**Kick-off: modular cube robot kit, first model a scoop rover**

An online brand for children's building kits wants a modular robot kit: motor cubes and plug-on pieces. The first model is a three-cube rover with a lifting scoop. Children aged eight and up build it, steer it from a phone or tablet, and give it simple programmed moves. They then take it apart for the next model.

- **Volume and price:** 20,000 kits a year, in the middle of the market.
- **Building:** no tools, and pieces must come apart and go together again many times.
- **Size:** the built rover fits a storage tray of 160 x 135 x 80 mm with its scoop lowered, and weighs under 250 g.
- **Work:** pick up 20 g anywhere on the scoop, carry it at least 10 mm clear of the table, and keep it up when the scoop stops.
- **Speed:** cross a metre of smooth floor in 12 s or less.
- **Energy:** an hour of driving on a charge. The whole kit recharges in two hours from one 5 V, 1 A USB supply.
- **Accessories:** every cube takes the brand's sensors and servos, which have a four-way plug for 0.64 mm square pins at 2.54 mm pitch and run on 3.7 V nominal.
- **Safety:** EN 71-1 and EN IEC 62115. Every motor needs a stop within a child's reach that works even if the software hangs.
- **Knocks:** it survives the parcel service and a fall from a 0.75 m table. Support should be able to settle most returns by posting one item, without asking the parent to open anything.
- **Surroundings:** dry rooms, tables and hard floors, some dust.

We have plastics moulding, metalworking and electronics assembly in house or close by, with regular suppliers for castings, pressings, springs, rubber, wood, textiles, print, motors and batteries.

# The design

## What the rover has to withstand

- **Scoop:** 20 g at the lip, 68 mm from the pivot, is 13.3 mN·m. The scoop itself, taken high at 9 g and 49 mm, adds 4.3. Together that is about 18 mN·m.
- **Wheels:** if all 250 g dragged at a friction of 0.4, the pull would be 0.98 N, or 17 mN·m per wheel at 34 mm radius.
- **Hands:** I assume a child presses 20 N on one wheel, or lifts the rover by one cube.

## Decisions

**1. Every cube is complete and identical.** Each holds a motor, cell, radio controller and charger. One control cube with cabled motors would save two cells and two radios, but needs plugs and a cable to each of the other cubes. With identical cubes no cable leaves a housing, support posts one cube, and each housing mould makes 60,000 pieces a year.

**2. Two driven wheels and a skid.** Two cubes stand back to back, 3 mm apart, with outputs outward; the third stands ahead and swings the scoop. Steering is by the difference in wheel speed. A swivel castor would have to fit wheel, fork and pivot into the 13.5 mm under the front cube. A domed skid does the job in one piece.

**3. A geared stepper in each cube.** A DC motor needs an encoder to drive a programmed path. A stepper of 18° a step behind 100:1 gearing moves the tread 0.11 mm a step. At 1,000 steps a second the output turns at 180°/s. An infrared sensor sees a flag on the shaft once a turn and gives the home position.

I assume 0.5 mN·m at the rotor, so the rated output is 0.5 mN·m x 100 x 0.9⁴ = 33 mN·m, with a peak of 45. Warm and on a flat cell I estimate 22, against 18 for the scoop and 17 for a wheel. That margin is thin and must be tested.

**4. The wheel is 68 mm over the tread.** At 180°/s this gives 0.107 m/s. A 50 mm wheel would give 0.079 m/s and take 12.7 s for the metre.

**5. The cube is 38 mm.** Motor, gearhead and coupling take 31.1 mm along the output axis, and the socket behind them 3.9 mm. That leaves 3 mm for ribs and clearance.

The 7 mm cell lies beside the motor. With the 15 mm motor on the output axis, the cell, its 3.4 mm separation and 1.2 mm of swelling room would reach 19.1 mm from the axis, where only 15.1 mm is free. So the gearhead has its shaft 4 mm off centre. A wall of the motor carrier stands between motor and cell.

**6. One cross-shaped socket serves the fixed joints.** Five faces carry a socket of 9.2 mm span. The peg is four spring fingers standing in a 1.5 mm well, and a land deep in the socket bends each by 0.1 mm. A plain tight peg would depend on the moulding tolerance and wear loose. I estimate a hold of 15 N, still to be tested. Held nose down by one drive cube, the rover pries at that cube's peg with about 2.5 N x 20.5 mm = 51 mN·m, or 7.6 N over the pad's 6.7 mm radius; the hanging weight adds up to 2 N. At the loosest spans in tolerance a finger presses with 6 N instead of 11, so the peg holds only 15 x 6 / 11 = 8 N against these 9.6 N. That is a miss: the grip or the tolerance must change before release.

**7. Wheels get their own bearing.** Plugged straight into the cube, a wheel pressed with 20 N loads the 2.8 mm gearhead bush with 230 mN·m, at least 82 N at each end. For the rover, a holder clips round the cube. A 13.2 mm acetal journal turns in its 6.6 mm long ABS bore, and a cross plug passes the torque. The 0.2 mm play still lets the axle lean on the coupling, with about 20 x 6.1 / 11.2 = 11 N.

**8. The scoop straddles its cube.** A single arm would hang the 44 mm blade from a plug only 3.6 mm deep. Instead a drive cap keys one arm to the output and the other idles on a pivot. A rib and a tooth on the cap let the scoop go on at one angle only, so home stays true. The scoop is polycarbonate, because its 1.6 mm blade meets the floor first in many falls.

**9. Magnetic contacts for charging.** Each cube has one at front and back, so a row shares one lead. Charging at 0.27 A a cube, three draw 0.81 A of the supply's 1 A. Every magnet sits behind 0.4 mm of brass, inside screwed covers.

**10. A stop that bypasses the software.** The button clears a latch that puts the motor driver to sleep. Losing the radio link also stops the motor.

Plugged on by its button cover, a cube would turn its stop toward the link, and the scoop cube's would lie in a gap of 3.8 mm. So the drive cubes plug on by their rear covers, button to the rear, and the scoop cube by the side opposite its port, button up. The skid then stands beside a charging contact, whose edge is 7.0 mm from the socket's middle. A 16 mm disc would overlap it by 1 mm, so the disc is 13.4 mm across. The scoop's keyway points forward along the level blade; pointing up, it would put home 80° below level, outside the scoop's swing.

## Making the pieces

- **Housing, links, wheels, holders:** injection-moulded ABS, with 0.6° of draft on the long faces. The shell is a square tube closed by two covers; four slides form its sides.
- **Axle, coupling, flag, idle pivot:** moulded acetal, for running and pressed fits. The axle is drawn lengthwise, so its journal has no seam.
- **Windows, light guides, scoop:** moulded polycarbonate.
- **Tyres:** moulded TPE, stretched into the wheel's groove.
- **Contacts:** turned, nickel-plated brass rings; headed, gilt centre poles at the rear; bought spring pins in front.
- **Bought:** geared stepper, 300 mAh protected pouch cell, magnets, switch, sounder, connectors, screws.
- **Boards:** a 34.2 mm main board and a half-width port board, which leaves room for the cell beside it.

## Wiring inside a cube

Four wires run from the motor and three from the cell. They rise through notches in the main board, and their plugs press on from above. A five-pin stacker joins the two boards.

## Putting a cube together

1. Solder the contacts and connectors, and press the light guides into the main board and the windows into the button cover.
2. Screw the stepper to its carrier; add flag, pad and cell.
3. Slide this drive down the shell's rails onto its shelf.
4. Seat the main board, plug in both leads, add the button, and close the cover with four screws.
5. Turn over, seat the port board, and close with five screws; the fifth pulls the carrier onto its shelf.
6. Press on the coupling from outside.

For service the covers unscrew; the coupling must come off before the drive can slide out. The customer only swaps cubes.

## Building the rover

1. Press both drive cubes onto the centre link by their rear covers.
2. Put the axles through the holders and clip these on.
3. Fit skid, scoop, drive cap and idle pivot to the third cube, and press it onto the link, button up.
4. Push on the wheels, and switch on the three cubes.

## Check against the brief

| Target | Verdict |
|---|---|
| 160 x 135 x 80 mm | Met: 144 long at the scoop's furthest reach, 120 wide, 68 high with the scoop lowered |
| Under 250 g | Met on estimate: I budgeted 195 g, and the pieces add up to about 221 g; to be weighed |
| Lift 20 g | Lifting not shown yet: 33 against 18 mN·m on the assumed motor torque, but only an estimated 22 warm on a flat cell. The motor supplier's torque curve is needed first; then it is to be tested warm on a flat cell, as is driving the blade under a load |
| Carry 10 mm clear | Clearance met: 12.6 mm under the heel with the blade tilted back 16°; a round load of 20 g rolls back only as far as the cube, but small ones can drop through; whether others stay on is to be tested |
| Keep the load up | To be tested: there is no brake, only motor detent and gear friction when unpowered. They must hold 18 / 100 = 0.18 mN·m, reckoned at the rotor, or the drive needs a brake |
| Metre in 12 s | Met: 9.4 s |
| Steering by phone or tablet, programmed moves | To be tested |
| One hour of driving | To be tested: 1.11 Wh / 0.59 W gives 1.9 h for the motor alone |
| Recharge in two hours | **Missed until there is a charging lead:** its magnetic head, cable and strain relief have to be worked out, and the model doesn't have them. The charge itself, 300 mAh / 0.27 A = 1.1 h before the final taper, is to be tested |
| Accessory port | Met on each cube: four 0.64 mm pins at 2.54 mm, at cell voltage. In the built rover the left drive cube's port faces the floor, 14 mm below, and the scoop cube's faces forward, where the blade's rear edge swings past 9 mm away. Room for a plug and its lead at each port is to be tested, above all behind the blade |
| No tools, repeated building | No tools needed to build; at the loosest tolerance a peg holds too little when the rover is lifted by one drive cube (decision 6); taking apart by hand and peg wear to be tested |
| Stop within reach on every motor | Met: the drive cubes' buttons face the rear, in the open 100 mm between the wheels, and the scoop cube's faces up. With the scoop fully raised, the blade's nearest edge is 23 mm ahead of that button and 11 mm above it, so 25 mm away. Stopping with the software hung is to be tested |
| Fall, parcel, EN 71-1, EN IEC 62115 | To be tested |
| Some dust | To be tested: the port and the gap round the coupling are open |
| Returns settled with one item | Met for any cube or link |
| Middle price | Not costed; three cells and three radios weigh on it |

Other trade-offs:

- The blade has no back wall. At 16° a load needs a friction of 0.29 to stay, and round objects roll back toward the cube. The blade's rear edge swings at 32.9 mm from the pivot and the cube's face is at 19 mm, so the gap is at most 13.9 mm. A 20 g steel ball, 17 mm across, stops there; smaller ones can drop through. This stays open: the blade needs a back wall, or the brand must say which loads count, and it hasn't been asked yet.
- The cubes must be unplugged and set in a row to share one charging lead.
- Lost steps show only when the flag next passes its sensor.
- Bearing play lets a wheel lean up to 1.7°, about 1 mm at the tread.

design.py (build123d, millimetres) builds the pieces and their assembly, and ends with product, the parts list, where each made piece names the folder of its shop programs. Its other words: bodies: what moves as one, the first standing still; joins: how the copies of a body hold; joints: a tree, each at 0 in the pose drawn; stops: copies that meet at the end of a range; couples: gears, screws, belts and cables; followers: pushed along until they touch; rolls: how it runs on the floor; cables: drawn only; order: each copy with the way it comes from, and how far; show: about six seconds of the product at work; along: threaded on before the wire is fixed; yearly: how many are made in a year; spec: the ratings, loads, sizes and flows of such a product; drives: what moves each axis; tools: tool points with their payload. Part 1 of 2:

FILE: design.py
"""Three-cube rover with a lifting scoop: two motor cubes drive the wheels, a third swings the scoop."""
from functools import cache
from math import acos, asin, atan2, cos, degrees, hypot, isclose, pi, radians, sin, tan

from build123d import *


DRAFT = 0.6  # degrees, on the long faces along a mould's pull; sockets and crush ribs have none
CRUSH, CRUSH_W = 0.1, 0.4  # crush ribs, on what the factory presses once, stand 0.1 into their mate
SLIP = 0.1  # clearance of a peg's flanks, and of a locating hole
SNUG = 0.02  # interference of a pressed moulding, between its crush ribs
PLAY = 0.2  # clearance between mouldings, and of the wheel's bearing; the button has it all round
RUN = 0.3  # running clearance of the links
LEAD = 0.3  # lead-in chamfers
MARK = 0.15  # depth of face marks, seams and ejector marks

# ---- Cube. Its own axes: output toward +x, port toward +y, button cover toward +z
EDGE, CORNER, EDGE_BREAK = 38, 2, 0.4
RIM = 1
WALL = 1.5
HALF = EDGE / 2
INNER = HALF - WALL
COVER_GAP = 0.15
SEAM_AT, SEAM_W = 16, 0.3
SYMBOL_AT, SYMBOL, SYMBOL_R = 12.5, 6, 0.6
SLIT_Z, SLIT_L, SLIT_W = 9.8, 15, 0.4
SCREW_AT = 14.5
FRONT_SCREWS = [(x, y) for x in (SCREW_AT, -SCREW_AT) for y in (SCREW_AT, -SCREW_AT)]
PORT_SCREWS = [(SCREW_AT, SCREW_AT), (-SCREW_AT, 3.4)]
PLAIN_SCREWS = [(SCREW_AT, -SCREW_AT), (-SCREW_AT, -SCREW_AT)]
CARRIER_SCREW = (14, -5.8)
HEAD_BORE = 3.8
SCREW_D, SCREW_L, CARRIER_SCREW_L, SCREW_HOLE, PILOT, PILOT_DEPTH = 1.7, 10, 6, 2, 1.35, 6.8
POST_D, BOSS_D, COLLAR_D, COLLAR_H, RIB = 3.6, 4, 5.4, 1, 1.2
BUTTON_AT, BUTTON, BUTTON_R, BUTTON_PROUD = (0, -10.8), 5.6, 1.7, 0.15
BUTTON_FLANGE, BUTTON_FLANGE_T, BUTTON_LASH, BUTTON_TRAVEL = (9, 7.2), 1, 0.25, 0.25
BUTTON_LEG, BUTTON_LEG_PITCH, BUTTON_LEG_HOLE = 1.2, 7.4, 1.7
EYE_X, EYE_PITCH, EYE_D = -13.8, 5.2, 3.6
EYES = [(EYE_X, EYE_PITCH / 2), (EYE_X, -EYE_PITCH / 2)]
EYE_BASE, EYE_BASE_T, EYE_LEG, EYE_LEG_PITCH, EYE_SCREEN = (6.4, 3.7), 1, 1.2, 4.8, (5, 1.1)
LAMPS, LAMP_L = [(-6.4, -14.5), (6.4, -14.5)], 1.6
SOUND_AT, SOUND_L = (-16, 8.9), 3.8
PORT_X, PORT_W = -11, 11.2  # takes a four-way 2.54 mm servo plug

# Cross socket and peg of the kit. The peg's four arms are spring fingers that stand in a well; a land deep in the socket bends each by GRIP.
# Spans are held to 0.05: a finger presses with 11 N (6 to 17) at 0.8% of strain (1.2% at most), and a peg holds about 15 N
CROSS, CROSS_W = 9.2, 2.1
CROSS_DEPTH, CROSS_WALL, PEG_L = 3, 0.9, 2.8
GRIP, GRIP_RAMP, GRIP_AT, PEG_BORE, WELL_D, WELL = 0.1, 1.5, 1.9, 4, 11.2, 1.5
BOSS_TOP = HALF - CROSS_DEPTH - CROSS_WALL

# Output coupling and plug of the kit
PLUG, PLUG_W, PLUG_L, PLUG_BORE, PLUG_RING, HUB_D, HUB_L = 10.5, 6.1, 3.6, 5.9, 7, 13.2, 2.8
COUPLING_D, OUTPUT_BORE, COUPLING_BOSS, COUPLING_VENT, COUPLING_SUNK = 14, 14.7, 5.5, 1, 0.1
COUPLING_DEPTH, COUPLING_FLOOR = 3.7, 1.1
KEY_W, KEY_AT, KEY_T, KEY_L, KEY_REACH, PLUG_SLIT = 2, 4.2, 1.4, 1.8, 7.5, 1

# Charging contact
CONTACT_AT, CONTACT_D, CONTACT_HOLE, CONTACT_FACE_D, CONTACT_PROUD, CONTACT_EYE = (8.5, 8.5), 10, 10.3, 8, 0.4, 4.8
POLE_HEAD_D, POLE_HEAD_T, POGO_TIP_D, POGO_PROUD = 2, 0.6, 1, 1.2
CONTACT_SHOULDER, SHOULDER_H, CONTACT_STEP, CONTACT_BREAK, CONTACT_BORE = 11, 2.8, 0.1, 0.2, 8.2
CONTACT_FRONT = 0.4  # two contacts draw each other with 4.1 N, less 0.5 N of the pogo pin
MAGNET_D, MAGNET_BORE, MAGNET_T = 8, 5, 3
POLE_D, POLE_TAIL, INSULATOR_D = 1.5, 1.6, 8.26

# Boards, light guides and cell
BOARD_Z, BOARD_T, BOARD, BOARD_R, PORT_BOARD_FROM = 14.5, 1, 34.2, 1.5, 0.4
BOARD_UNDER = BOARD_Z - BOARD_T
CONTACT_H = HALF + CONTACT_PROUD - BOARD_Z
DOWEL_D, DOWEL_X, DOWEL_Y = 1, 10, 15.4
MAIN_DOWELS, PORT_DOWELS = [(DOWEL_X, DOWEL_Y), (DOWEL_X, -DOWEL_Y)], [(DOWEL_X, DOWEL_Y), (-DOWEL_X, DOWEL_Y)]
GUIDE_Z, GUIDE_H, GUIDE_LAND, GUIDE_OUT, GUIDE_IN, GUIDE_LAMP_Y = 9, 3.2, 0.8, 17.6, 14.6, 15.8
GUIDE_PIP, GUIDE_PIP_PITCH, GUIDE_PIP_Y, GUIDE_PEG, GUIDE_HOLE = 1.8, 8, 15.6, 1, 1.2
CELL, CELL_R, CELL_X, CELL_Z = (20, 7, 25), 1, -2.7, -2.6
PAD, PAD_T, PAD_R = (16, 21), 1, 0.5
SWITCH, SWITCH_BODY_H, SWITCH_H, SWITCH_STEM = 5.2, 0.8, 1.5, 2
SOUNDER_AT, SOUNDER, SOUNDER_H, SOUNDER_MOUTH = (-13.9, 8.4), 4, 2, 0.8
PIN_PITCH, PIN, HEADER_Y, HEADER_BODY_Y, HEADER_TIP_Y = 2.54, 0.64, 7.4, 10, 17.4  # 2.54 mm pin header
ACH_PITCH, ACH_ENDS, ACH_DEPTH, ACH_H, ACH_FLOOR, ACH_WALL = 1.2, 1.8, 4.3, 1.4, 0.2, 0.6  # JST ACH connectors, which mate from above
ACH_KEY, ACH_TAIL, CONTACT_GRIP = (0.5, 1.2), (0.3, 0.6, 0.15), 0.04
LINK_AT, LINK_WAYS, LINK_PITCH, LINK_PIN, LINK_HOLE, LINK_TAIL = (-0.4, 13), 5, 2, 0.5, 0.8, 2.2  # 2 mm board stacker
LINK_SOCKET_W, LINK_SOCKET_H, LINK_SPACER, LINK_WIPE = 2.4, 4.3, 1.5, 3
CORE_D, LEAD_BEND, LEAD_RISE, NOTCH_W, NOTCH_FROM = 0.6, 1.8, 16.6, 4.6, 15.2
MOTOR_SOCKET, MOTOR_NOTCH_X, CELL_SOCKET = (-7.7, 8.3), -9.9, (-11.4, -8.6)

# Geared stepper, 15 mm, 100:1. Lengths run along the output axis from the cube's centre
MOTOR_D, MOTOR_L, MOTOR_FACE, CAN_T, ROTOR_D, ROTOR_SHAFT, MOTOR_TAIL = 15, 11, -0.8, 0.6, 6.6, 1, 0.4
MOTOR_OFF = 4  # the gearhead's shaft is off centre, so the motor lies toward the port and away from the cell
TERMINAL = (5, 1.6, 5)
GEARHEAD_FACE, REAR_PLATE, FRONT_PLATE, BUSH_D, BUSH_L = 7.8, 0.6, 1.6, 4, 1.2
MODULE, WHEEL_TEETH, PINION_TEETH, SHIFT, BACKLASH = 0.2, 30, (10, 10, 9, 9), 0.3, 0.02
GEAR_W, GEAR_GAP, GEAR_PLAY, GEAR_PIN, GEAR_HUB = 1.3, 0.2, 0.05, 0.8, 1.3
PILLAR_D, PILLAR_R, PILLAR_ANGLES = 1.8, 6, (235, 310)
SHAFT_D, SHAFT_FLAT, SHAFT_END, MOUNT_PITCH, MOUNT_D, MOUNT_L = 3, 2.5, 16.8, 11, 1.6, 3
MOUNTS = [(MOTOR_OFF, MOUNT_PITCH / 2), (MOTOR_OFF, -MOUNT_PITCH / 2)]
FLAG_X, FLAG_T, FLAG_R, FLAG_W, FLAG_TIP, FLAG_HUB_D, FLAG_HUB_L = 10.9, 1.2, 11, 4, 3, 6, 1.8

# Motor carrier, with the wall that bears the cell, and its seats in the shell
CARRIER_T, CARRIER_W, CARRIER_BAND, HORN_Y, HORN_W = 1.4, 34.7, 6, 3.5, 3
SHIELD_Y, SHIELD_END, SHIELD_T, LEDGE_W = -5.3, -14.6, 1.4, 6.5
CARRIER_PILLAR, PILLAR_TOP, NOSE_D, SHELF_T, SHELF_H = 4.6, -10.9, 3.2, 1.2, 5
RAIL_T, RAIL_FROM, RAIL_LEAD, PROP_FROM, FORK_TO, THRUST_PITCH, BACK_RIB_H = 1.5, 15.5, 0.7, 12.2, -13.2, 10, 3.4
SHELF_Z = COLLAR_H - INNER + SHELF_T
# The pouch has a wall, a foam pad and 1.1 of air between it and the motor, and 1.2 of free room behind it to swell in
CELL_Y = SHIELD_Y - SHIELD_T / 2 + SLIP - PAD_T - CELL[1] / 2

# ---- Wheels
TYRE_D, TYRE_W, TREAD_BLOCKS, TREAD_DEPTH, TREAD_W, TREAD_R = 68, 8, 16, 0.8, 3.9, 1
RIM_D, RIM_BORE, RIM_W, WEB_T, WEB_FILLET = 66, 55.4, 10.2, 3.8, 0.8
SEAT_D, SEAT_TAPER, TYRE_STRETCH = 62, 0.15, 0.02
WEB_HOLES, WEB_HOLE_D, WEB_HOLE_R, WEB_HOLE_BREAK = 8, 6.6, 17.2, 0.2
EJECTOR_D, EJECTOR_R, INNER_EJECTOR_D, INNER_EJECTOR_R = 5.6, 22.7, 5, 10.5
WHEEL_OFF = 10.4  # from the cube's face to the wheel's flat side
FLANGE_D, FLANGE_T, BEARING_D, BEARING_L = 15.4, 2, 16, 6.6

# ---- Links
HOLDER_OFF, HOLDER_T, TAB_W, TAB_T, TAB_CHAMFER, GUSSET, DIMPLE_D = 2.8, 2.6, 10, 2.6, 0.9, 2.2, 2.6
TAB_PEG_L, TAB_PEG_LEAD, TAB_RAMP, NAIL_H, NAIL_L = 1.4, 0.6, 35, 0.8, 1.2
CUBE_GAP, LINK_D, LINK_T, LINK_PAD = 3, 18, 2.6, 0.6
LINK_WAIST, LINK_BLEND, LINK_PAD_D = 12, 2, 13.4
SKID_D, SKID_L = 10, 13.5
SKID_DISC_D, SKID_DISC_T, SKID_BLEND = 13.4, 3, 0.8  # the disc clears the charging contact beside it

# ---- Scoop, with its blade level
SCOOP_W, ARM_T, ARM_W, ARM_L, ARM_ANGLE = 44, 2.4, 8.2, 33.5, 45
BLADE_L, BLADE_T, BLADE_SIDE, BLADE_LIP, BLADE_BLEND = 42.5, 1.6, 3.8, 0.6, 0.5
DISC_D, CAP_D, CAP_T, SCOOP_R, CROOK_R = 23, 22, 1.2, 0.4, 4
JOURNAL_D = 13.4

# ---- The robot as it stands
AXLE_Z = TYRE_D / 2
CUBE_Y = HALF + CUBE_GAP / 2
SCOOP_X = EDGE + LINK_T + 2 * LINK_PAD
DOME_DROP = HALF + SKID_L - SKID_D / 2
PITCH = degrees(asin((AXLE_Z - SKID_D / 2) / hypot(SCOOP_X, DOME_DROP)) - atan2(DOME_DROP, SCOOP_X))  # nose down, onto the skid
OUTPUT_ANGLES = (32, 22, 18)  # right wheel, left wheel, scoop
SCOOP_RANGE = (-21.4, 100)  # from the floor upward

ON = (Align.CENTER, Align.CENTER, Align.MIN)
UNDER = (Align.CENTER, Align.CENTER, Align.MAX)
SLOPE = tan(radians(DRAFT))
OUTPUT_SIDE, PORT_SIDE, BACK_SIDE, STAR_SIDE = SIDES = [  # x across each side, y toward the button cover
    Plane(HALF * Vector(x, y), x_dir=(-y, x, 0), z_dir=(x, y, 0)) for x, y in ((1, 0), (0, 1), (-1, 0), (0, -1))]
DRIVE = Location(Plane.YZ)
OVER = Rot(0, 180, 0)


# ---------------------------------------------------------------- shapes that several pieces share
def cross(span, width):
    with BuildSketch() as sketch:
        Rectangle(span, width)
        Rectangle(width, span)
    return sketch.sketch


def cross_peg(length, span, width, lead=LEAD):
    """A cross that stands on z = 0, with a lead-in at its tip."""
    with BuildPart() as peg:
        sections = ((0, 0), (length - lead, (length - lead) * SLOPE), (length, lead))
        loft([Pos(Z=z) * cross(span - 2 * less, width - 2 * less) for z, less in sections], ruled=True)
    return peg.part


def crush_rib(length):
    """A V-shaped rib whose crest is the z axis and points to +x; it runs out toward its top."""
    side, run_out = CRUSH_W * 2 ** 0.5, 2 * LEAD
    with BuildPart() as rib:
        for z, back in ((0, 0), (length - run_out, 0), (length, CRUSH + SLIP)):
            with BuildSketch(Plane.XY.offset(z)), Locations((-CRUSH_W - back, 0)):
                Rectangle(side, side, rotation=45)
        loft(ruled=True)
    return rib.part


def mouth(d, lead=LEAD):
    """The room of a lead-in chamfer on a hole that is entered downward through z = 0."""
    with BuildPart() as room:
        Cone(d / 2, d / 2 + lead, lead, align=UNDER)
    return room.part


def peg_well():
    """The room round the fingers of a peg, under z = 0."""
    with BuildPart() as well:
        Cone(WELL_D / 2 - WELL * SLOPE, WELL_D / 2, WELL, align=UNDER)
    return well.part


def sprung_peg():
    """A cross with a hollow centre: four fingers that rise from the floor of their well to PEG_L above z = 0."""
    taper = 2 * (WELL + GRIP_AT) * SLOPE
    with BuildPart() as peg, Locations((0, 0, -WELL)):
        add(cross_peg(WELL + PEG_L, CROSS - PLAY + taper, CROSS_W - SLIP + taper))
        Cone(PEG_BORE / 2, PEG_BORE / 2 + (WELL + PEG_L) * SLOPE, WELL + PEG_L, align=ON, mode=Mode.SUBTRACT)
    return peg.part


def output_plug(length):
    """It slides in the coupling, so that the wheel's bearing can centre it."""
    return cross_peg(length, PLUG - SLIP, PLUG_W - SLIP)


def cross_socket():
    """The room of the kit's socket under z = 0, with the land that bends a peg's fingers."""
    land = CROSS - PLAY - 2 * GRIP
    sections = ((0, CROSS + 2 * MARK, CROSS_W + 2 * MARK), (MARK, CROSS, CROSS_W), (GRIP_RAMP, CROSS, CROSS_W), (GRIP_AT, land, CROSS_W), (CROSS_DEPTH, land, CROSS_W))
    with BuildPart() as socket:
        loft([Pos(Z=-z) * cross(span, width) for z, span, width in sections], ruled=True)
    return socket.part


def plug_socket(depth, span=PLUG):
    """The room for an output plug under z = 0, with its lead-in."""
    with BuildPart() as socket:
        loft([Pos(Z=-z) * cross(span + 2 * more, PLUG_W + 2 * more) for z, more in ((0, LEAD), (LEAD, 0), (depth, 0))], ruled=True)
    return socket.part


def shaft_section(under=0):
    with BuildSketch() as sketch:
        Circle((SHAFT_D - under) / 2)
        with Locations((SHAFT_FLAT - SHAFT_D / 2 - under / 2, 0)):
            Rectangle(SHAFT_D, SHAFT_D, align=(Align.MIN, Align.CENTER), mode=Mode.SUBTRACT)
    return sketch.sketch


def shaft_seat(depth):
    """The room for the flatted shaft, which enters at z = 0; three crush ribs keep it tight on the flat in the widest moulding."""
    with BuildPart() as seat:
        extrude(shaft_section(SNUG), depth)
        with Locations((0, 0, depth)), PolarLocations(SHAFT_D / 2 - CRUSH, 3, 110, 210):
            add(crush_rib(depth - LEAD), rotation=(0, 180, 0), mode=Mode.SUBTRACT)
        extrude(shaft_section(SNUG - 2 * LEAD), LEAD, taper=45)
    return seat.part


def flared_slit(length):
    """A slit through a cover that widens inward, so that the steel that forms it is a wedge."""
    with BuildPart() as slit:
        with BuildSketch():
            Rectangle(length + WALL, SLIT_W + WALL)
        with BuildSketch(Plane.XY.offset(WALL)):
            Rectangle(length, SLIT_W)
        loft()
    return slit.part


# ---------------------------------------------------------------- the cube's housing
def shell_room():
    """The inside of the tube, with the covers' rebates and the light guides' channels."""
    with BuildPart() as room:
        for way in (1, -1):
            with BuildSketch(Plane.XY.offset(way * INNER)):
                RectangleRounded(2 * INNER, 2 * INNER, CORNER / 2)
            extrude(amount=INNER, dir=(0, 0, -way), taper=DRAFT)
            # the rebate is deeper than the cover, so that the screws clamp the boards
            with BuildSketch(Plane.XY.offset(way * (INNER - PLAY))):
                RectangleRounded(EDGE - 2 * RIM, EDGE - 2 * RIM, CORNER - RIM)
            extrude(amount=way * (WALL + PLAY))
        with BuildSketch(Plane.XY.offset(INNER)):
            Rectangle(SLIT_L + 2 * RUN, EDGE - 2 * RIM)
        extrude(amount=INNER - GUIDE_Z + RUN, dir=(0, 0, -1), taper=DRAFT)
    return room.part


def shell_post(x, y, top):
    """A screw post from the tube's middle to top, tied to the walls beside it."""
    way, length = (1 if top > 0 else -1), abs(top)
    with BuildPart() as post:
        with BuildSketch(), Locations((x, y)):
            Circle(POST_D / 2 + length * SLOPE)
        extrude(amount=length, dir=(0, 0, way), taper=DRAFT)
        for to_x, to_y in ((x / SCREW_AT, 0), (0, y / SCREW_AT)):
            if abs(to_x + to_y) == 1:
                reach = HALF - RIM - SCREW_AT
                with BuildSketch(), Locations((x + to_x * reach / 2, y + to_y * reach / 2)):
                    Rectangle(reach, RIB + length * SLOPE, rotation=90 * to_y)
                extrude(amount=length - COLLAR_H, dir=(0, 0, way), taper=DRAFT)
        with Locations((x, y, top)):
            Cone(PILOT / 2 - PILOT_DEPTH * SLOPE / 2, PILOT / 2 + PILOT_DEPTH * SLOPE / 2, PILOT_DEPTH, rotation=(90 - 90 * way, 0, 0), align=UNDER, mode=Mode.SUBTRACT)
            Cone(PILOT / 2, PILOT / 2 + LEAD, LEAD, rotation=(90 - 90 * way, 0, 0), align=UNDER, mode=Mode.SUBTRACT)
    return post.part


def shell_rib(xs, ys, *ends):
    """A rib between those x and y at the tube's middle, drafted from there to each end."""
    with BuildPart() as rib:
        for end in ends:
            with BuildSketch(), Locations((sum(xs) / 2, sum(ys) / 2)):
                Rectangle(abs(xs[1] - xs[0]), abs(ys[1] - ys[0]))
            extrude(amount=abs(end), dir=(0, 0, end), taper=DRAFT)
    return rib.part


SHELF_FROM, SHELF_W = CARRIER_SCREW[0] - NOSE_D / 2 - RIB, CARRIER_PILLAR + PLAY + 2 * RIB


def shelf_room():
    """The way down to the shelf on which the carrier's pillar stands, and the hole for the pillar's nose."""
    top = SHELF_Z - SHELF_T + SHELF_H
    with BuildPart() as room:
        for width, floor, height in ((SHELF_W, top, -top), (CARRIER_PILLAR + PLAY, SHELF_Z, top - SHELF_Z)):
            with BuildSketch(Plane.XY.offset(floor)), Locations((SHELF_FROM, CARRIER_SCREW[1])):
                Rectangle(INNER - (INNER - floor) * SLOPE - SHELF_FROM, width, align=(Align.MIN, Align.CENTER))
            extrude(amount=height, taper=-DRAFT)
        with Locations((*CARRIER_SCREW, SHELF_Z)):
            Cylinder((NOSE_D + SLIP) / 2, SHELF_T, align=UNDER)
            add(mouth(NOSE_D + SLIP))
    return room.part


@cache
def make_shell():
    with BuildPart() as shell:
        with BuildSketch():
            RectangleRounded(EDGE, EDGE, CORNER)
        extrude(amount=HALF, both=True)
        fillet(shell.edges().filter_by(Plane.XY), EDGE_BREAK)
        add(shell_room(), mode=Mode.SUBTRACT)

        # bosses behind the three side sockets
        boss_span, boss_w = CROSS + 2 * CROSS_WALL + PLAY, CROSS_W + 2 * CROSS_WALL + PLAY
        for width, height in ((boss_span, boss_w), (boss_w, boss_span)):
            for way in (1, -1):
                with BuildSketch(), PolarLocations(BOSS_TOP, 3, 90, 270):
                    Rectangle(HALF - RIM - BOSS_TOP, width, align=(Align.MIN, Align.CENTER))
                extrude(amount=height / 2, dir=(0, 0, way), taper=DRAFT)

        # posts for the covers' screws and the boards
        for screws, top in ((FRONT_SCREWS, BOARD_UNDER), (PORT_SCREWS + PLAIN_SCREWS, -BOARD_UNDER)):
            for x, y in screws:
                add(shell_post(x, y, top))

        # rails for the motor carrier, thickest at the output's axis; the outer ones go on to the boards, and prop them under the contacts
        wall, slot = HALF - RIM, GEARHEAD_FACE - SLIP / 2
        outer = (DOWEL_X - RAIL_T / 2, DOWEL_X + RAIL_T / 2)
        for side in (1, -1):
            with BuildPart(mode=Mode.PRIVATE) as rail:
                add(shell_rib((slot - RAIL_T, slot), (side * RAIL_FROM, side * wall), CARRIER_BAND, -CARRIER_BAND))
                chamfer(rail.edges().group_by(Axis.Z)[-1].sort_by(Axis.X)[-1], RAIL_LEAD)
            add(rail.part)
        add(shell_rib(outer, (PROP_FROM, wall), BOARD_UNDER, -BOARD_UNDER))
        add(shell_rib(outer, (DOWEL_D - DOWEL_Y, -wall), BOARD_UNDER, -CARRIER_BAND))
        add(shell_rib([-x for x in outer], (DOWEL_Y - DOWEL_D, wall), -BOARD_UNDER))

        # two dowels for each board
        with BuildPart(mode=Mode.PRIVATE) as dowel:
            Cylinder(DOWEL_D / 2, BOARD_T - SLIP, align=ON)
            chamfer(dowel.edges().group_by(Axis.Z)[-1], LEAD)
        with Locations(*[Pos(*at, BOARD_UNDER) for at in MAIN_DOWELS], *[Pos(*at, -BOARD_UNDER) * OVER for at in PORT_DOWELS]):
            add(dowel.part)

        # the shelf onto which the fifth screw draws the carrier
        with BuildSketch(), Locations((SHELF_FROM, CARRIER_SCREW[1])):
            Rectangle(wall - SHELF_FROM, SHELF_W, align=(Align.MIN, Align.CENTER))
        extrude(amount=SHELF_T - SHELF_Z, dir=(0, 0, -1), taper=DRAFT)
        add(shelf_room(), mode=Mode.SUBTRACT)

        # two ribs behind the motor take a push on the output, and a fork holds the far end of the cell's wall
        fork = SHIELD_T / 2 - SLIP + RIB / 2
        for middle, half, reach in ((MOTOR_OFF, THRUST_PITCH / 2, MOTOR_FACE - MOTOR_L - PLAY), (SHIELD_Y, fork, FORK_TO)):
            for side in (1, -1):
                with BuildPart(mode=Mode.PRIVATE) as rib:
                    add(shell_rib((-wall, reach), (middle + side * half - RIB / 2, middle + side * half + RIB / 2), BACK_RIB_H / 2, -BACK_RIB_H / 2))
                    chamfer(rib.edges().group_by(Axis.Z)[-1], LEAD)
                add(rib.part)
        # a web joins the fork's outer prong to the socket's boss
        add(shell_rib((-wall, -BOSS_TOP), (SHIELD_Y - fork, SHIELD_Y), BACK_RIB_H / 2, -BACK_RIB_H / 2))

        # sockets, output bore and port
        with Locations(PORT_SIDE, BACK_SIDE, STAR_SIDE):
            add(cross_socket(), mode=Mode.SUBTRACT)
        with Locations(OUTPUT_SIDE):
            Cylinder(OUTPUT_BORE / 2, 2 * WALL, align=UNDER, mode=Mode.SUBTRACT)
        with Locations((PORT_X, HALF, PLAY - BOARD_Z)):
            Box(PORT_W, 2 * WALL, HALF - BOARD_Z + PLAY, align=(Align.CENTER, Align.MAX, Align.MAX), mode=Mode.SUBTRACT)

        # slits for the identity light
        with BuildSketch(PORT_SIDE, STAR_SIDE), Locations((0, SLIT_Z)):
            Rectangle(SLIT_L, SLIT_W)
        extrude(amount=-WALL, mode=Mode.SUBTRACT)

        # seams along the rounded edges, and the marks by which the builder tells the faces apart
        with BuildSketch(PORT_SIDE, STAR_SIDE), Locations((SEAM_AT, (INNER - BOARD_Z) / 2), (-SEAM_AT, (INNER - BOARD_Z) / 2)):
            Rectangle(SEAM_W, INNER + BOARD_Z + 2 * RIM)
        with BuildSketch(OUTPUT_SIDE), Locations((0, -SYMBOL_AT)):
            Circle(SYMBOL / 2 + LEAD)
        with BuildSketch(PORT_SIDE), Locations((0, -SYMBOL_AT)):
            RectangleRounded(SYMBOL - LEAD, SYMBOL - LEAD, SYMBOL_R)
        with BuildSketch(BACK_SIDE), Locations((0, -SYMBOL_AT)):
            RegularPolygon(SYMBOL * 2 / 3, 3, rotation=90)
        with BuildSketch(STAR_SIDE), Locations((0, -SYMBOL_AT)):
            Polygon(*[Vector(0, SYMBOL * (1 / 3 if k % 2 else 2 / 3)).rotate(Axis.Z, 36 * k) for k in range(10)], align=None)
        extrude(amount=-MARK, mode=Mode.SUBTRACT)
    return shell.part


def cover_blank(contact, *bosses):
    """A cover with its inner face on z = 0: socket, the contact's hole, and screw bosses as (places, height)."""
    side = EDGE - 2 * RIM - 2 * COVER_GAP
    with BuildPart() as cover:
        with BuildSketch():
            RectangleRounded(side, side, CORNER - RIM)
        extrude(amount=WALL)
        chamfer(cover.edges().group_by(Axis.Z)[-1], MARK)
        extrude(cross(CROSS + 2 * CROSS_WALL, CROSS_W + 2 * CROSS_WALL), BOSS_TOP - INNER)
        for screws, height in bosses:
            for d, h in ((BOSS_D, height), (COLLAR_D, COLLAR_H)):
                with BuildSketch(), Locations(*screws):
                    Circle(d / 2)
                extrude(amount=h, dir=(0, 0, -1), taper=DRAFT)
            with Locations(Plane.XY.offset(WALL)), Locations(*screws):
                CounterBoreHole(SCREW_HOLE / 2, HEAD_BORE / 2, WALL, WALL + height)
        with Locations(Plane.XY.offset(WALL)):
            add(cross_socket(), mode=Mode.SUBTRACT)
            with Locations(contact):
                Hole(CONTACT_HOLE / 2, WALL)
        with Locations(contact):
            add(mouth(CONTACT_HOLE), rotation=(0, 180, 0), mode=Mode.SUBTRACT)
    return cover.part


def button_cover_mouths():
    """The lead-ins for the button and the windows, on the cover's inner face."""
    with BuildPart() as mouths:
        for z, more in ((0, PLAY + LEAD), (LEAD, PLAY)):
            with BuildSketch(Plane.XY.offset(z)), Locations(BUTTON_AT):
                RectangleRounded(BUTTON + 2 * more, BUTTON + 2 * more, BUTTON_R + more)
        loft()
        with Locations(*EYES):
            add(mouth(EYE_D), rotation=(0, 180, 0))
    return mouths.part


@cache
def make_button_cover():
    with BuildPart() as cover:
        add(cover_blank(CONTACT_AT, (FRONT_SCREWS, INNER - BOARD_Z)))
        # screen between the infrared lamp and its receiver
        with BuildSketch(), Locations((EYE_X, 0)):
            Rectangle(*EYE_SCREEN)
        extrude(amount=INNER - BOARD_Z - RUN, dir=(0, 0, -1), taper=DRAFT)
        with BuildSketch():
            with Locations(BUTTON_AT):
                RectangleRounded(BUTTON + 2 * PLAY, BUTTON + 2 * PLAY, BUTTON_R + PLAY)
            with Locations(*EYES):
                Circle(EYE_D / 2)
        extrude(amount=WALL, mode=Mode.SUBTRACT)
        add(button_cover_mouths(), mode=Mode.SUBTRACT)
        with Locations(*LAMPS):
            add(flared_slit(LAMP_L), mode=Mode.SUBTRACT)
        with Locations(SOUND_AT):
            add(flared_slit(SOUND_L), rotation=(0, 0, 90), mode=Mode.SUBTRACT)
        # heart mark
        lobe = SYMBOL / 4
        with BuildSketch(Plane.XY.offset(WALL)), Locations((SYMBOL_AT + lobe, 0)):
            Rectangle(2 * lobe, 2 * lobe, rotation=45)
            with PolarLocations(lobe, 2, 45, 180):
                Circle(lobe)
        extrude(amount=-MARK, mode=Mode.SUBTRACT)
    return cover.part


def seen_from_behind(points):
    return [(-x, y) for x, y in points]


@cache
def make_rear_cover():
    with BuildPart() as cover:
        add(cover_blank(*seen_from_behind([CONTACT_AT]), (seen_from_behind(PORT_SCREWS), INNER - BOARD_Z),
                        (seen_from_behind(PLAIN_SCREWS), INNER - BOARD_UNDER), (seen_from_behind([CARRIER_SCREW]), COLLAR_H)))
        # the tongue that closes the port's notch
        with Locations((-PORT_X, HALF, 0)):
            Box(PORT_W - 2 * COVER_GAP, RIM + WALL / 2, WALL, align=(Align.CENTER, Align.MAX, Align.MIN))
        chamfer(cover.edges().group_by(Axis.Y)[-1].sort_by(Axis.Z)[-1], EDGE_BREAK / 2)
    return cover.part


@cache
def make_button():
    """It rests on the switch with its flange clear of the cover, so that no tolerance holds the switch down. Two legs in the board keep it there until the cover is on."""
    with BuildPart() as button:
        with BuildSketch():
            RectangleRounded(BUTTON, BUTTON, BUTTON_R)
        extrude(amount=BUTTON_LASH + WALL + BUTTON_PROUD)
        fillet(button.edges().group_by(Axis.Z)[-1], LEAD)
        with BuildSketch():
            RectangleRounded(*BUTTON_FLANGE, BUTTON_R)
        extrude(amount=-BUTTON_FLANGE_T)
        Cylinder(SWITCH_STEM / 2, INNER - BUTTON_LASH - BOARD_Z - SWITCH_H, align=UNDER)
        with BuildSketch(Plane.XY.offset(-BUTTON_FLANGE_T)), GridLocations(BUTTON_LEG_PITCH, 0, 2, 1):
            Circle(BUTTON_LEG / 2)
        extrude(amount=INNER - BUTTON_LASH - BUTTON_FLANGE_T - BOARD_UNDER, dir=(0, 0, -1), taper=DRAFT)
        chamfer(button.edges().group_by(Axis.Z)[0], LEAD)
    return button.part


@cache
def make_sensor_window():
    """It is pressed into one hole of the cover, and stands astride its lamp or receiver on the board."""
    with BuildPart() as window:
        Cylinder((EYE_D + SNUG) / 2, WALL, align=ON)
        chamfer(window.edges().group_by(Axis.Z)[-1], PLAY)
        with PolarLocations(EYE_D / 2 + CRUSH, 4, 45):
            add(crush_rib(WALL - PLAY))
        with BuildSketch():
            RectangleRounded(*EYE_BASE, EYE_LEG / 2)
        extrude(amount=-EYE_BASE_T)
        with GridLocations(EYE_LEG_PITCH, 0, 2, 1):
            Cylinder(EYE_LEG / 2, INNER - BOARD_Z - PLAY, align=UNDER)
    return window.part


@cache
def make_light_guide():
    """A clear prism, pegged under the main board: a lamp shines in from above, and the sloping face turns its light out through the slit."""
    top = GUIDE_Z + GUIDE_H
    with BuildPart() as guide:
        with BuildSketch(Plane.YZ):
            Polygon((GUIDE_IN, top), (GUIDE_IN, top - GUIDE_LAND), (GUIDE_OUT - GUIDE_LAND, GUIDE_Z), (GUIDE_OUT, GUIDE_Z), (GUIDE_OUT, top), align=None)
        extrude(amount=SLIT_L / 2, both=True)
        with BuildSketch(Plane.XY.offset(top)), Locations((0, (GUIDE_IN + GUIDE_OUT) / 2)):
            Rectangle(SLIT_L, GUIDE_OUT - GUIDE_IN)
        extrude(amount=GUIDE_H, dir=(0, 0, -1), taper=DRAFT, mode=Mode.INTERSECT)
        # the corners of the square pegs crush in the board's round holes
        with BuildPart(mode=Mode.PRIVATE) as peg:
            Cylinder(GUIDE_PIP / 2, BOARD_UNDER - top, align=UNDER)
            Box(GUIDE_PEG, GUIDE_PEG, BOARD_T, align=ON)
            chamfer(peg.edges().group_by(Axis.Z)[-1], PLAY)
        with Locations((0, GUIDE_PIP_Y, BOARD_UNDER)), GridLocations(GUIDE_PIP_PITCH, 0, 2, 1):
            add(peg.part)
    return guide.part


# ---------------------------------------------------------------- charging contacts, standing on their boards
@cache
def make_contact_ring():
    with BuildPart() as ring:
        Cylinder(CONTACT_SHOULDER / 2, SHOULDER_H, align=ON)
        Cylinder(CONTACT_D / 2, CONTACT_H - CONTACT_STEP, align=ON)
        chamfer(ring.edges().group_by(Axis.Z)[-1], CONTACT_BREAK)
        Cylinder(CONTACT_FACE_D / 2, CONTACT_H, align=ON)
        Cylinder(CONTACT_BORE / 2, CONTACT_H - CONTACT_FRONT, align=ON, mode=Mode.SUBTRACT)
        Cylinder(CONTACT_EYE / 2, CONTACT_H, align=ON, mode=Mode.SUBTRACT)
        chamfer(ring.edges().group_by(Axis.Z)[0].sort_by(SortBy.RADIUS)[0], LEAD)
    return ring.part


MAGNET_Z = CONTACT_H - CONTACT_FRONT - MAGNET_T
POLE_TOP = CONTACT_H - CONTACT_BREAK


@cache
def make_insulator():
    with BuildPart() as insulator:
        Cylinder(INSULATOR_D / 2, MAGNET_Z, align=ON)
        with BuildSketch():
            Circle((CONTACT_EYE - SLIP) / 2)
        extrude(amount=POLE_TOP, taper=DRAFT)
        with Locations((0, 0, POLE_TOP)):
            CounterBoreHole((POLE_D + SLIP) / 2, (POLE_HEAD_D + SLIP) / 2, POLE_HEAD_T)
    return insulator.part


@cache
def make_magnet():
    with BuildPart() as magnet:
        Cylinder(MAGNET_D / 2, MAGNET_T, align=ON)
        Hole(MAGNET_BORE / 2)
    return magnet.part


@cache
def make_pole():
    """The rear contact's plain centre pole; its origin is the middle of its face."""
    with BuildPart() as pole:
        Cylinder(POLE_D / 2, POLE_TOP + POLE_TAIL, align=UNDER)
        chamfer(pole.edges().group_by(Axis.Z)[0], PLAY)
        Cylinder(POLE_HEAD_D / 2, POLE_HEAD_T, align=UNDER)
    return pole.part


@cache
def make_pogo_pin():
    with BuildPart() as pin:
        add(make_pole())
        Cylinder(POGO_TIP_D / 2, POGO_PROUD + CONTACT_BREAK, align=ON)
        fillet(pin.edges().group_by(Axis.Z)[-1], 0.45 * POGO_TIP_D)
    return pin.part


# ---------------------------------------------------------------- boards, connectors and cell
HEADER_PINS = [(PORT_X + (k - 1.5) * PIN_PITCH, HEADER_Y) for k in range(4)]
POLE_HOLE, HEADER_HOLE, DOWEL_HOLE = POLE_D + PLAY, 1, DOWEL_D + SLIP
LINK_PINS = [(LINK_AT[0] + (k - LINK_WAYS // 2) * LINK_PITCH, LINK_AT[1]) for k in range(LINK_WAYS)]
BUTTON_LEGS = [(BUTTON_AT[0] + side * BUTTON_LEG_PITCH / 2, BUTTON_AT[1]) for side in (1, -1)]
GUIDE_PEGS = [(x * GUIDE_PIP_PITCH / 2, y * GUIDE_PIP_Y) for x in (1, -1) for y in (1, -1)]
NOTCHES = [Pos(MOTOR_NOTCH_X, NOTCH_FROM), Pos(-NOTCH_FROM, CELL_SOCKET[1]) * Rot(Z=90)]


@cache
def make_main_board():
    """The leads of motor and cell come up through two notches to their sockets on its top."""
    with BuildPart() as board:
        with BuildSketch():
            RectangleRounded(BOARD, BOARD, BOARD_R)
            with Locations(*NOTCHES):
                RectangleRounded(NOTCH_W, NOTCH_W, BOARD_T, align=(Align.CENTER, Align.MIN), mode=Mode.SUBTRACT)
            for points, d in ((FRONT_SCREWS, SCREW_HOLE), ([CONTACT_AT], POLE_HOLE), (LINK_PINS, LINK_HOLE), (MAIN_DOWELS, DOWEL_HOLE),
                              (BUTTON_LEGS, BUTTON_LEG_HOLE), (GUIDE_PEGS, GUIDE_HOLE)):
                with Locations(*points):
                    Circle(d / 2, mode=Mode.SUBTRACT)
        extrude(amount=BOARD_T)
    return board.part


@cache
def make_port_board():
    """Its top faces the rear cover."""
    with BuildPart() as board:
        with BuildSketch():
            with Locations((0, PORT_BOARD_FROM)):
                RectangleRounded(BOARD, BOARD / 2 - PORT_BOARD_FROM, BOARD_R, align=(Align.CENTER, Align.MIN))
            for points, d in ((PORT_SCREWS, SCREW_HOLE), ([CONTACT_AT], POLE_HOLE), (HEADER_PINS, HEADER_HOLE), (LINK_PINS, LINK_HOLE), (PORT_DOWELS, DOWEL_HOLE)):
                with Locations(*seen_from_behind(points)):
                    Circle(d / 2, mode=Mode.SUBTRACT)
        extrude(amount=BOARD_T)
    return board.part


@cache
def make_header():
    with BuildPart() as header:
        with Locations((0, HEADER_BODY_Y - HEADER_Y, 0)):
            Box(4 * PIN_PITCH, PIN_PITCH, PIN_PITCH, align=ON)
        with Locations((0, 0, PIN_PITCH / 2)), GridLocations(PIN_PITCH, 0, 4, 1):
            Box(PIN, HEADER_TIP_Y - HEADER_Y, PIN, align=(Align.CENTER, Align.MIN, Align.CENTER))
        with Locations((0, 0, (PIN_PITCH + PIN) / 2)), GridLocations(PIN_PITCH, 0, 4, 1):
            Box(PIN, PIN, (PIN_PITCH + PIN) / 2 + 2 * BOARD_T, align=UNDER)
    return header.part


def ach_plug(ways, more):
    """A plug whose wires leave toward +y; its two ears lie off centre and key it."""
    width, length = ways * ACH_PITCH + ACH_ENDS - 2 * ACH_WALL - ACH_KEY[0], ACH_DEPTH - ACH_WALL
    with BuildPart() as plug:
        with BuildSketch(Plane.XY.offset(ACH_FLOOR)):
            with Locations((0, ACH_DEPTH / 2)):
                Rectangle(width + more, length + more / 2, align=(Align.CENTER, Align.MAX))
            Rectangle(width + 2 * ACH_KEY[0] + more, ACH_KEY[1] + more, align=(Align.CENTER, Align.CENTER))
        extrude(amount=ACH_H - ACH_FLOOR)
    return plug.part


@cache
def make_socket(ways):
    with BuildPart() as socket:
        Box(ways * ACH_PITCH + ACH_ENDS, ACH_DEPTH, ACH_H, align=ON)
        with Locations((0, -ACH_DEPTH / 2, 0)), GridLocations(ACH_PITCH, 0, ways, 1):
            Box(*ACH_TAIL, align=ON)
        add(ach_plug(ways, 0), mode=Mode.SUBTRACT)
    return socket.part


@cache
def make_plug(ways):
    return ach_plug(ways, CONTACT_GRIP)


@cache
def make_link_socket():
    with BuildPart() as socket:
        Box((LINK_WAYS - 1) * LINK_PITCH + LINK_SOCKET_W, LINK_SOCKET_W, LINK_SOCKET_H, align=ON)
        with GridLocations(LINK_PITCH, 0, LINK_WAYS, 1):
            Box(LINK_PIN, LINK_PIN / 2, LINK_TAIL, align=UNDER)
        with Locations((0, 0, LINK_SOCKET_H)), GridLocations(LINK_PITCH, 0, LINK_WAYS, 1):
            Box(LINK_PIN - CONTACT_GRIP, LINK_PIN - CONTACT_GRIP, LINK_WIPE + 2 * RUN, align=UNDER, mode=Mode.SUBTRACT)
            add(mouth(LINK_HOLE), mode=Mode.SUBTRACT)
    return socket.part


@cache
def make_link_plug():
    """Five pins in two spacers, which stand on the port board and enter the main board's socket as that board is seated."""
    reach = 2 * BOARD_UNDER - LINK_SOCKET_H
    with BuildPart() as plug:
        with Locations((0, 0, -LINK_TAIL)), GridLocations(LINK_PITCH, 0, LINK_WAYS, 1):
            Box(LINK_PIN, LINK_PIN, LINK_TAIL + reach + LINK_WIPE, align=ON)
        chamfer(plug.edges().group_by(Axis.Z)[-1], MARK)
        with Locations((0, 0, 0), (0, 0, reach - RUN - LINK_SPACER)):
            Box(LINK_WAYS * LINK_PITCH, LINK_PITCH, LINK_SPACER, align=ON)
    return plug.part


@cache
def make_switch():
    with BuildPart() as switch:
        with BuildSketch():
            Rectangle(SWITCH, SWITCH)
            chamfer(vertices(), SWITCH_BODY_H)
        extrude(amount=SWITCH_BODY_H + LEAD)
        with Locations((0, 0, SWITCH_BODY_H - LEAD)):
            Cylinder((SWITCH_STEM + SLIP) / 2, SWITCH_H, align=ON, mode=Mode.SUBTRACT)
    return switch.part


@cache
def make_switch_stem():
    with BuildPart() as stem, Locations((0, 0, SWITCH_H)):
        Cylinder(SWITCH_STEM / 2, SWITCH_H - SWITCH_BODY_H + LEAD - BUTTON_TRAVEL, align=UNDER)
    return stem.part


@cache
def make_sounder():
    with BuildPart() as sounder:
        with BuildSketch():
            RectangleRounded(SOUNDER, SOUNDER, SOUNDER_MOUTH / 2)
        extrude(amount=SOUNDER_H)
        with Locations((0, 0, SOUNDER_H)):
            Hole(SOUNDER_MOUTH / 2, SOUNDER_H / 4)
    return sounder.part


@cache
def make_cell():
    with BuildPart() as cell:
        Box(*CELL)
        fillet(cell.edges().filter_by(Axis.Z), CELL_R)
    return cell.part


@cache
def make_cell_pad():
    """Double-sided foam tape between the cell and the carrier's wall."""
    with BuildPart() as pad:
        with BuildSketch():
            RectangleRounded(*PAD, PAD_R)
        extrude(amount=PAD_T)
    return pad.part


# ---------------------------------------------------------------- the drive; z runs along the output axis from the cube's centre
CENTRES = [MODULE * (WHEEL_TEETH + z) / 2 for z in PINION_TEETH]
GEAR_ROOM = (MOTOR_FACE + REAR_PLATE, GEARHEAD_FACE - FRONT_PLATE)
GEAR_LEVELS = [GEAR_ROOM[0] + GEAR_GAP + k * (GEAR_W + GEAR_GAP) for k in range(4)]


def gear_axes():
    """Rotor, three pins and output shaft, each at its stage's centre distance from the next; the last four lie round the rotor."""
    radii, angle, axes = (CENTRES[0], CENTRES[0], CENTRES[0], MOTOR_OFF), pi, [Vector()]
    for k in (2, 1, 0):
        angle -= acos((radii[k] ** 2 + radii[k + 1] ** 2 - CENTRES[k + 1] ** 2) / (2 * radii[k] * radii[k + 1]))
        axes.insert(0, Vector(MOTOR_OFF + radii[k] * cos(angle), radii[k] * sin(angle)))
    return [Vector(MOTOR_OFF, 0), *axes]


GEAR_AXES = gear_axes()


def gear_places(output_angle):
    """Where rotor, clusters and output shaft stand, turned so that their teeth mesh."""
    angles = [output_angle]
    for k in (3, 2, 1, 0):
        line, z = GEAR_AXES[k] - GEAR_AXES[k + 1], PINION_TEETH[k]
        toward = degrees(atan2(line.Y, line.X))
        angles.insert(0, toward + 180 + 180 / z - (angles[0] - toward) * WHEEL_TEETH / z)
    return [DRIVE * Pos(axis) * Rot(Z=angle) for axis, angle in zip(GEAR_AXES, angles)]


def involute_gear(teeth, shift):
    pressure, pitch = radians(20), MODULE * teeth / 2
    base, tip, root = pitch * cos(pressure), pitch + MODULE * (0.95 + shift), pitch - MODULE * (1.25 - shift)
    involute = lambda r: tan(acos(min(base / r, 1))) - acos(min(base / r, 1))
    half = lambda r: (pi / 2 + 2 * shift * tan(pressure) - BACKLASH / MODULE / 2) / teeth + involute(pitch) - involute(r)
    point = lambda k, side, r: (r * cos(2 * pi * k / teeth + side * half(r)), r * sin(2 * pi * k / teeth + side * half(r)))
    with BuildSketch() as gear:
        with BuildLine():
            for k in range(teeth):
                ThreePointArc([point(k, -1, r) for r in (root, pitch, tip)])
                Line(point(k, -1, tip), point(k, 1, tip))
                ThreePointArc([point(k, 1, r) for r in (tip, pitch, root)])
                Line(point(k, 1, root), point(k + 1, -1, root))
        make_face()
    return gear.sketch


COIL_L = (MOTOR_L - 4 * CAN_T) / 2
COIL_LEVELS = [MOTOR_FACE - CAN_T - COIL_L, MOTOR_FACE - MOTOR_L + CAN_T]


@cache
def make_stator():
    with BuildPart() as stator:
        with Locations((0, 0, MOTOR_FACE)):
            Cylinder(MOTOR_D / 2, MOTOR_L, align=UNDER)
            Cylinder(BUSH_D / 2, MOTOR_L + MOTOR_TAIL, align=UNDER)
            Cylinder(ROTOR_D / 2 + PLAY, MOTOR_L - CAN_T, align=UNDER, mode=Mode.SUBTRACT)
            Hole((ROTOR_SHAFT + GEAR_PLAY) / 2)
        with Locations((0, (MOTOR_D + TERMINAL[1] - CAN_T) / 2, MOTOR_FACE - MOTOR_L / 2)):
            Box(TERMINAL[0], TERMINAL[1] + CAN_T, TERMINAL[2])
        with Locations(*[(0, 0, z) for z in COIL_LEVELS]):
            Cylinder(MOTOR_D / 2 - CAN_T, COIL_L, align=ON, mode=Mode.SUBTRACT)
    return stator.part


@cache
def make_coil():
    with BuildPart() as coil:
        Cylinder(MOTOR_D / 2 - CAN_T - PLAY, COIL_L, align=ON)
        Hole(ROTOR_D / 2 + CAN_T + PLAY)
    return coil.part


@cache
def make_rotor():
    with BuildPart() as rotor:
        with Locations((0, 0, MOTOR_FACE - GEAR_PLAY)):
            Cylinder(ROTOR_D / 2, MOTOR_L - CAN_T - 2 * GEAR_PLAY, align=UNDER)
        with Locations((0, 0, GEAR_LEVELS[0])):
            Cylinder(ROTOR_SHAFT / 2, GEAR_LEVELS[0] - MOTOR_FACE + MOTOR_L + MOTOR_TAIL, align=UNDER)
        extrude(Pos(Z=GEAR_LEVELS[0]) * involute_gear(PINION_TEETH[0], SHIFT), GEAR_W)
    return rotor.part


@cache
def make_gearhead():
    """Two plates, two pillars and the three pins of the cluster gears."""
    with BuildPart() as frame:
        with Locations((MOTOR_OFF, 0, MOTOR_FACE)):
            Cylinder(MOTOR_D / 2, REAR_PLATE, align=ON)
            Cylinder((ROTOR_SHAFT + GEAR_PLAY) / 2, REAR_PLATE, align=ON, mode=Mode.SUBTRACT)
        with Locations((0, 0, GEAR_ROOM[1])):
            with Locations((MOTOR_OFF, 0)):
                Cylinder(MOTOR_D / 2, FRONT_PLATE, align=ON)
            Cylinder(BUSH_D / 2, FRONT_PLATE + BUSH_L, align=ON)
            Cylinder((SHAFT_D + GEAR_PLAY) / 2, FRONT_PLATE + BUSH_L, align=ON, mode=Mode.SUBTRACT)
            with Locations(*MOUNTS):
                Cylinder(MOUNT_D / 2, FRONT_PLATE, align=ON, mode=Mode.SUBTRACT)
        with BuildSketch(Plane.XY.offset(GEAR_ROOM[0])):
            with Locations(*GEAR_AXES[1:4]):
                Circle(GEAR_PIN / 2)
            with Locations(*[GEAR_AXES[0] + Vector(PILLAR_R, 0).rotate(Axis.Z, angle) for angle in PILLAR_ANGLES]):
                Circle(PILLAR_D / 2)
        extrude(amount=GEAR_ROOM[1] - GEAR_ROOM[0])
    return frame.part


@cache
def make_cluster(stage):
    """The wheel of one stage and the pinion of the next, on one hub."""
    with BuildPart() as cluster:
        with Locations((0, 0, GEAR_ROOM[0] + GEAR_PLAY)):
            Cylinder(GEAR_HUB / 2, GEAR_ROOM[1] - GEAR_ROOM[0] - 2 * GEAR_PLAY, align=ON)
        extrude(Pos(Z=GEAR_LEVELS[stage]) * involute_gear(WHEEL_TEETH, -SHIFT), GEAR_W)
        extrude(Pos(Z=GEAR_LEVELS[stage] + GEAR_W) * involute_gear(PINION_TEETH[stage + 1], SHIFT), GEAR_W + GEAR_GAP)
        Hole((GEAR_PIN + GEAR_PLAY) / 2)
    return cluster.part


@cache
def make_output_shaft():
    collar = GEARHEAD_FACE + BUSH_L + GEAR_PLAY
    with BuildPart() as shaft:
        extrude(Pos(Z=GEAR_LEVELS[3]) * involute_gear(WHEEL_TEETH, -SHIFT), GEAR_W)
        with Locations((0, 0, GEAR_LEVELS[3])):
            Cylinder(BUSH_D / 2, GEAR_ROOM[1] - GEAR_PLAY - GEAR_LEVELS[3], align=ON)
            Cylinder(SHAFT_D / 2, FLAG_X - GEAR_LEVELS[3], align=ON)
        with Locations((0, 0, collar)):
            Cylinder(BUSH_D / 2, LEAD, align=ON)
        extrude(Pos(Z=FLAG_X) * shaft_section(), SHAFT_END - FLAG_X)
        chamfer(shaft.edges().group_by(Axis.Z)[-1], LEAD)
    return shaft.part


PILLAR_AT = Vector(CARRIER_SCREW[1], SHELF_Z, CARRIER_SCREW[0] - GEARHEAD_FACE)
PILLAR_CORE = (CARRIER_PILLAR - 2 * RIB, PILLAR_TOP - SHELF_Z - CARRIER_T, PILLAR_AT.Z - CARRIER_T - CARRIER_PILLAR / 2)

@cache
def make_carrier():
    """The motor's plate and the cell's wall. Its widest point is tight between the shell's sides at the output's axis,
    its pillar's nose enters the shelf, and two horns back the boards under the charging contacts."""
    side, horn, ledge = CARRIER_W / 2, BOARD_UNDER - SLIP, CELL_Z - CELL[2] / 2 - PLAY
    top, foot = CELL_Z + CELL[2] / 2, ledge - RIB
    with BuildPart() as carrier:
        with BuildSketch():
            Polygon((side, 0), (side - LEAD, CARRIER_BAND), (HORN_Y + HORN_W, MOTOR_D / 2), (HORN_Y + HORN_W / 2, horn), (HORN_Y - HORN_W / 2, horn),
                    (HORN_Y - HORN_W, top), (SHIELD_Y - SHIELD_T, top), (LEAD - side, CARRIER_BAND / 2), (-side, 0), (LEAD - side, -CARRIER_BAND / 2),
                    (SHIELD_Y - LEDGE_W - RIM, -CARRIER_BAND), (SHIELD_Y - LEDGE_W - RIM, foot), (PILLAR_AT.X + CARRIER_PILLAR / 2 + RIM, foot),
                    (HORN_Y - HORN_W, PILLAR_TOP), (HORN_Y - HORN_W / 2, -horn), (HORN_Y + HORN_W / 2, -horn), (HORN_Y + HORN_W, -MOTOR_D / 2),
                    (side - RIM, -CARRIER_BAND), align=None)
            Circle((BUSH_D + SLIP) / 2, mode=Mode.SUBTRACT)
            with Locations(*MOUNTS):
                Circle((MOUNT_D + PLAY) / 2, mode=Mode.SUBTRACT)
        extrude(amount=CARRIER_T)
        add(mouth(BUSH_D + SLIP), rotation=(0, 180, 0), mode=Mode.SUBTRACT)

        # the wall between motor and cell, and the ledge on which the cell stands; both keep clear of the rear cover's socket
        with BuildSketch(), Locations((SHIELD_Y, PLAY - BOSS_TOP)):
            Rectangle(SHIELD_T, top + BOSS_TOP - PLAY, align=(Align.CENTER, Align.MIN))
        extrude(amount=GEARHEAD_FACE - SHIELD_END, dir=(0, 0, -1), taper=DRAFT)
        with BuildSketch(), Locations((SHIELD_Y, foot)):
            Rectangle(SHIELD_T, 2 * RIB, align=(Align.CENTER, Align.MIN))
            Rectangle(LEDGE_W, RIB, align=(Align.MAX, Align.MIN))
        extrude(amount=GEARHEAD_FACE - CROSS_W / 2 - CROSS_WALL - RUN, dir=(0, 0, -1), taper=DRAFT)

        # the cored pillar for the rear cover's fifth screw; its foot, which the slide forms, has no draft
        with BuildSketch(Plane.XY.offset(CARRIER_T)), Locations((PILLAR_AT.X, PILLAR_AT.Y - PLAY)):
            Rectangle(CARRIER_PILLAR, PILLAR_TOP - SHELF_Z + PLAY, align=(Align.CENTER, Align.MIN))
        extrude(amount=PILLAR_AT.Z + CARRIER_PILLAR / 2 - CARRIER_T, taper=DRAFT)
        with Locations((PILLAR_AT.X, PILLAR_AT.Y, CARRIER_T)):
            Box(EDGE, EDGE, EDGE, align=(Align.CENTER, Align.MAX, Align.MIN), mode=Mode.SUBTRACT)
            Box(*PILLAR_CORE, align=(Align.CENTER, Align.MIN, Align.MIN), mode=Mode.SUBTRACT)
        with Locations(Plane(PILLAR_AT, z_dir=(0, -1, 0))):
            Cylinder(NOSE_D / 2, SHELF_T - PLAY, align=ON)
            with Locations((0, 0, SHELF_T - PLAY)):
                Cylinder(PILOT / 2, SHELF_T - PLAY + PILLAR_TOP - SHELF_Z, align=UNDER, mode=Mode.SUBTRACT)
                add(mouth(PILOT, PLAY), mode=Mode.SUBTRACT)
    return carrier.part


@cache
def make_flag():
    """Its broad tip is under the sensor from the floor until the scoop's blade has risen 10 degrees on its cube: that edge is home."""
    with BuildPart() as flag:
        for height, bore in ((FLAG_TIP, FLAG_R - FLAG_T), (FLAG_T, FLAG_HUB_D / 2 - RUN)):
            with BuildSketch():
                Rectangle(FLAG_W, FLAG_R, align=(Align.CENTER, Align.MIN))
                Circle(FLAG_R, mode=Mode.INTERSECT)
                Circle(bore, mode=Mode.SUBTRACT)
            extrude(amount=height)
        Cylinder(FLAG_HUB_D / 2, FLAG_HUB_L, align=ON)
        add(shaft_seat(FLAG_HUB_L), mode=Mode.SUBTRACT)
    return flag.part


@cache
def make_coupling():
    """Its face is z = 0: four lugs round a centre boss. It bottoms on the shaft's end; a window in its floor takes the drive cap's key."""
    face, back = HALF - COUPLING_SUNK, COUPLING_DEPTH + COUPLING_FLOOR
    length = face - FLAG_X - FLAG_HUB_L - PLAY
    with BuildPart() as coupling:
        with BuildSketch(Plane.XY.offset(-back)):
            Circle(COUPLING_D / 2)
        extrude(amount=back, taper=DRAFT)
        add(plug_socket(COUPLING_DEPTH), mode=Mode.SUBTRACT)
        with Locations((KEY_AT, 0)):
            Box(KEY_T + 2 * PLAY, KEY_W + 2 * PLAY, back, align=UNDER, mode=Mode.SUBTRACT)
        with Locations((0, 0, -length)):
            Cylinder(COUPLING_BOSS / 2, length - COUPLING_DEPTH, align=ON)
        with BuildSketch(Plane.XY.offset(-COUPLING_DEPTH)):
            Circle(COUPLING_BOSS / 2)
        extrude(amount=COUPLING_DEPTH - LEAD, taper=DRAFT)
        fillet(coupling.edges().filter_by(GeomType.CIRCLE).sort_by_distance((0, 0, 0))[0], LEAD)
        with Locations((0, 0, -length)):
            add(shaft_seat(length - face + SHAFT_END), mode=Mode.SUBTRACT)
        Hole(COUPLING_VENT / 2)
    return coupling.part


def pan_screw(d, length, head_d, head_h, point):
    with BuildPart() as screw:
        with BuildSketch(Plane.XZ):
            Polygon((0, -length), (d / 2 - point[0], -length), (d / 2, point[1] - length), (d / 2, 0), (head_d / 2, 0),
                    (head_d / 2, head_h / 2), (head_d / 3, head_h), (0, head_h), align=None)
        revolve()
        loft([Pos(Z=head_h) * cross(head_d / 1.7, head_d / 7), Pos(Z=head_h / 4) * cross(head_d / 4, head_d / 8)], mode=Mode.SUBTRACT)
    return screw.part


@cache
def make_tapping_screw(length):
    return pan_screw(SCREW_D, length, head_d=3.2, head_h=1.4, point=(0.7, 1.35))


@cache
def make_motor_screw():
    return pan_screw(MOUNT_D, MOUNT_L, head_d=3.2, head_h=1.3, point=(0.2, 0.2))
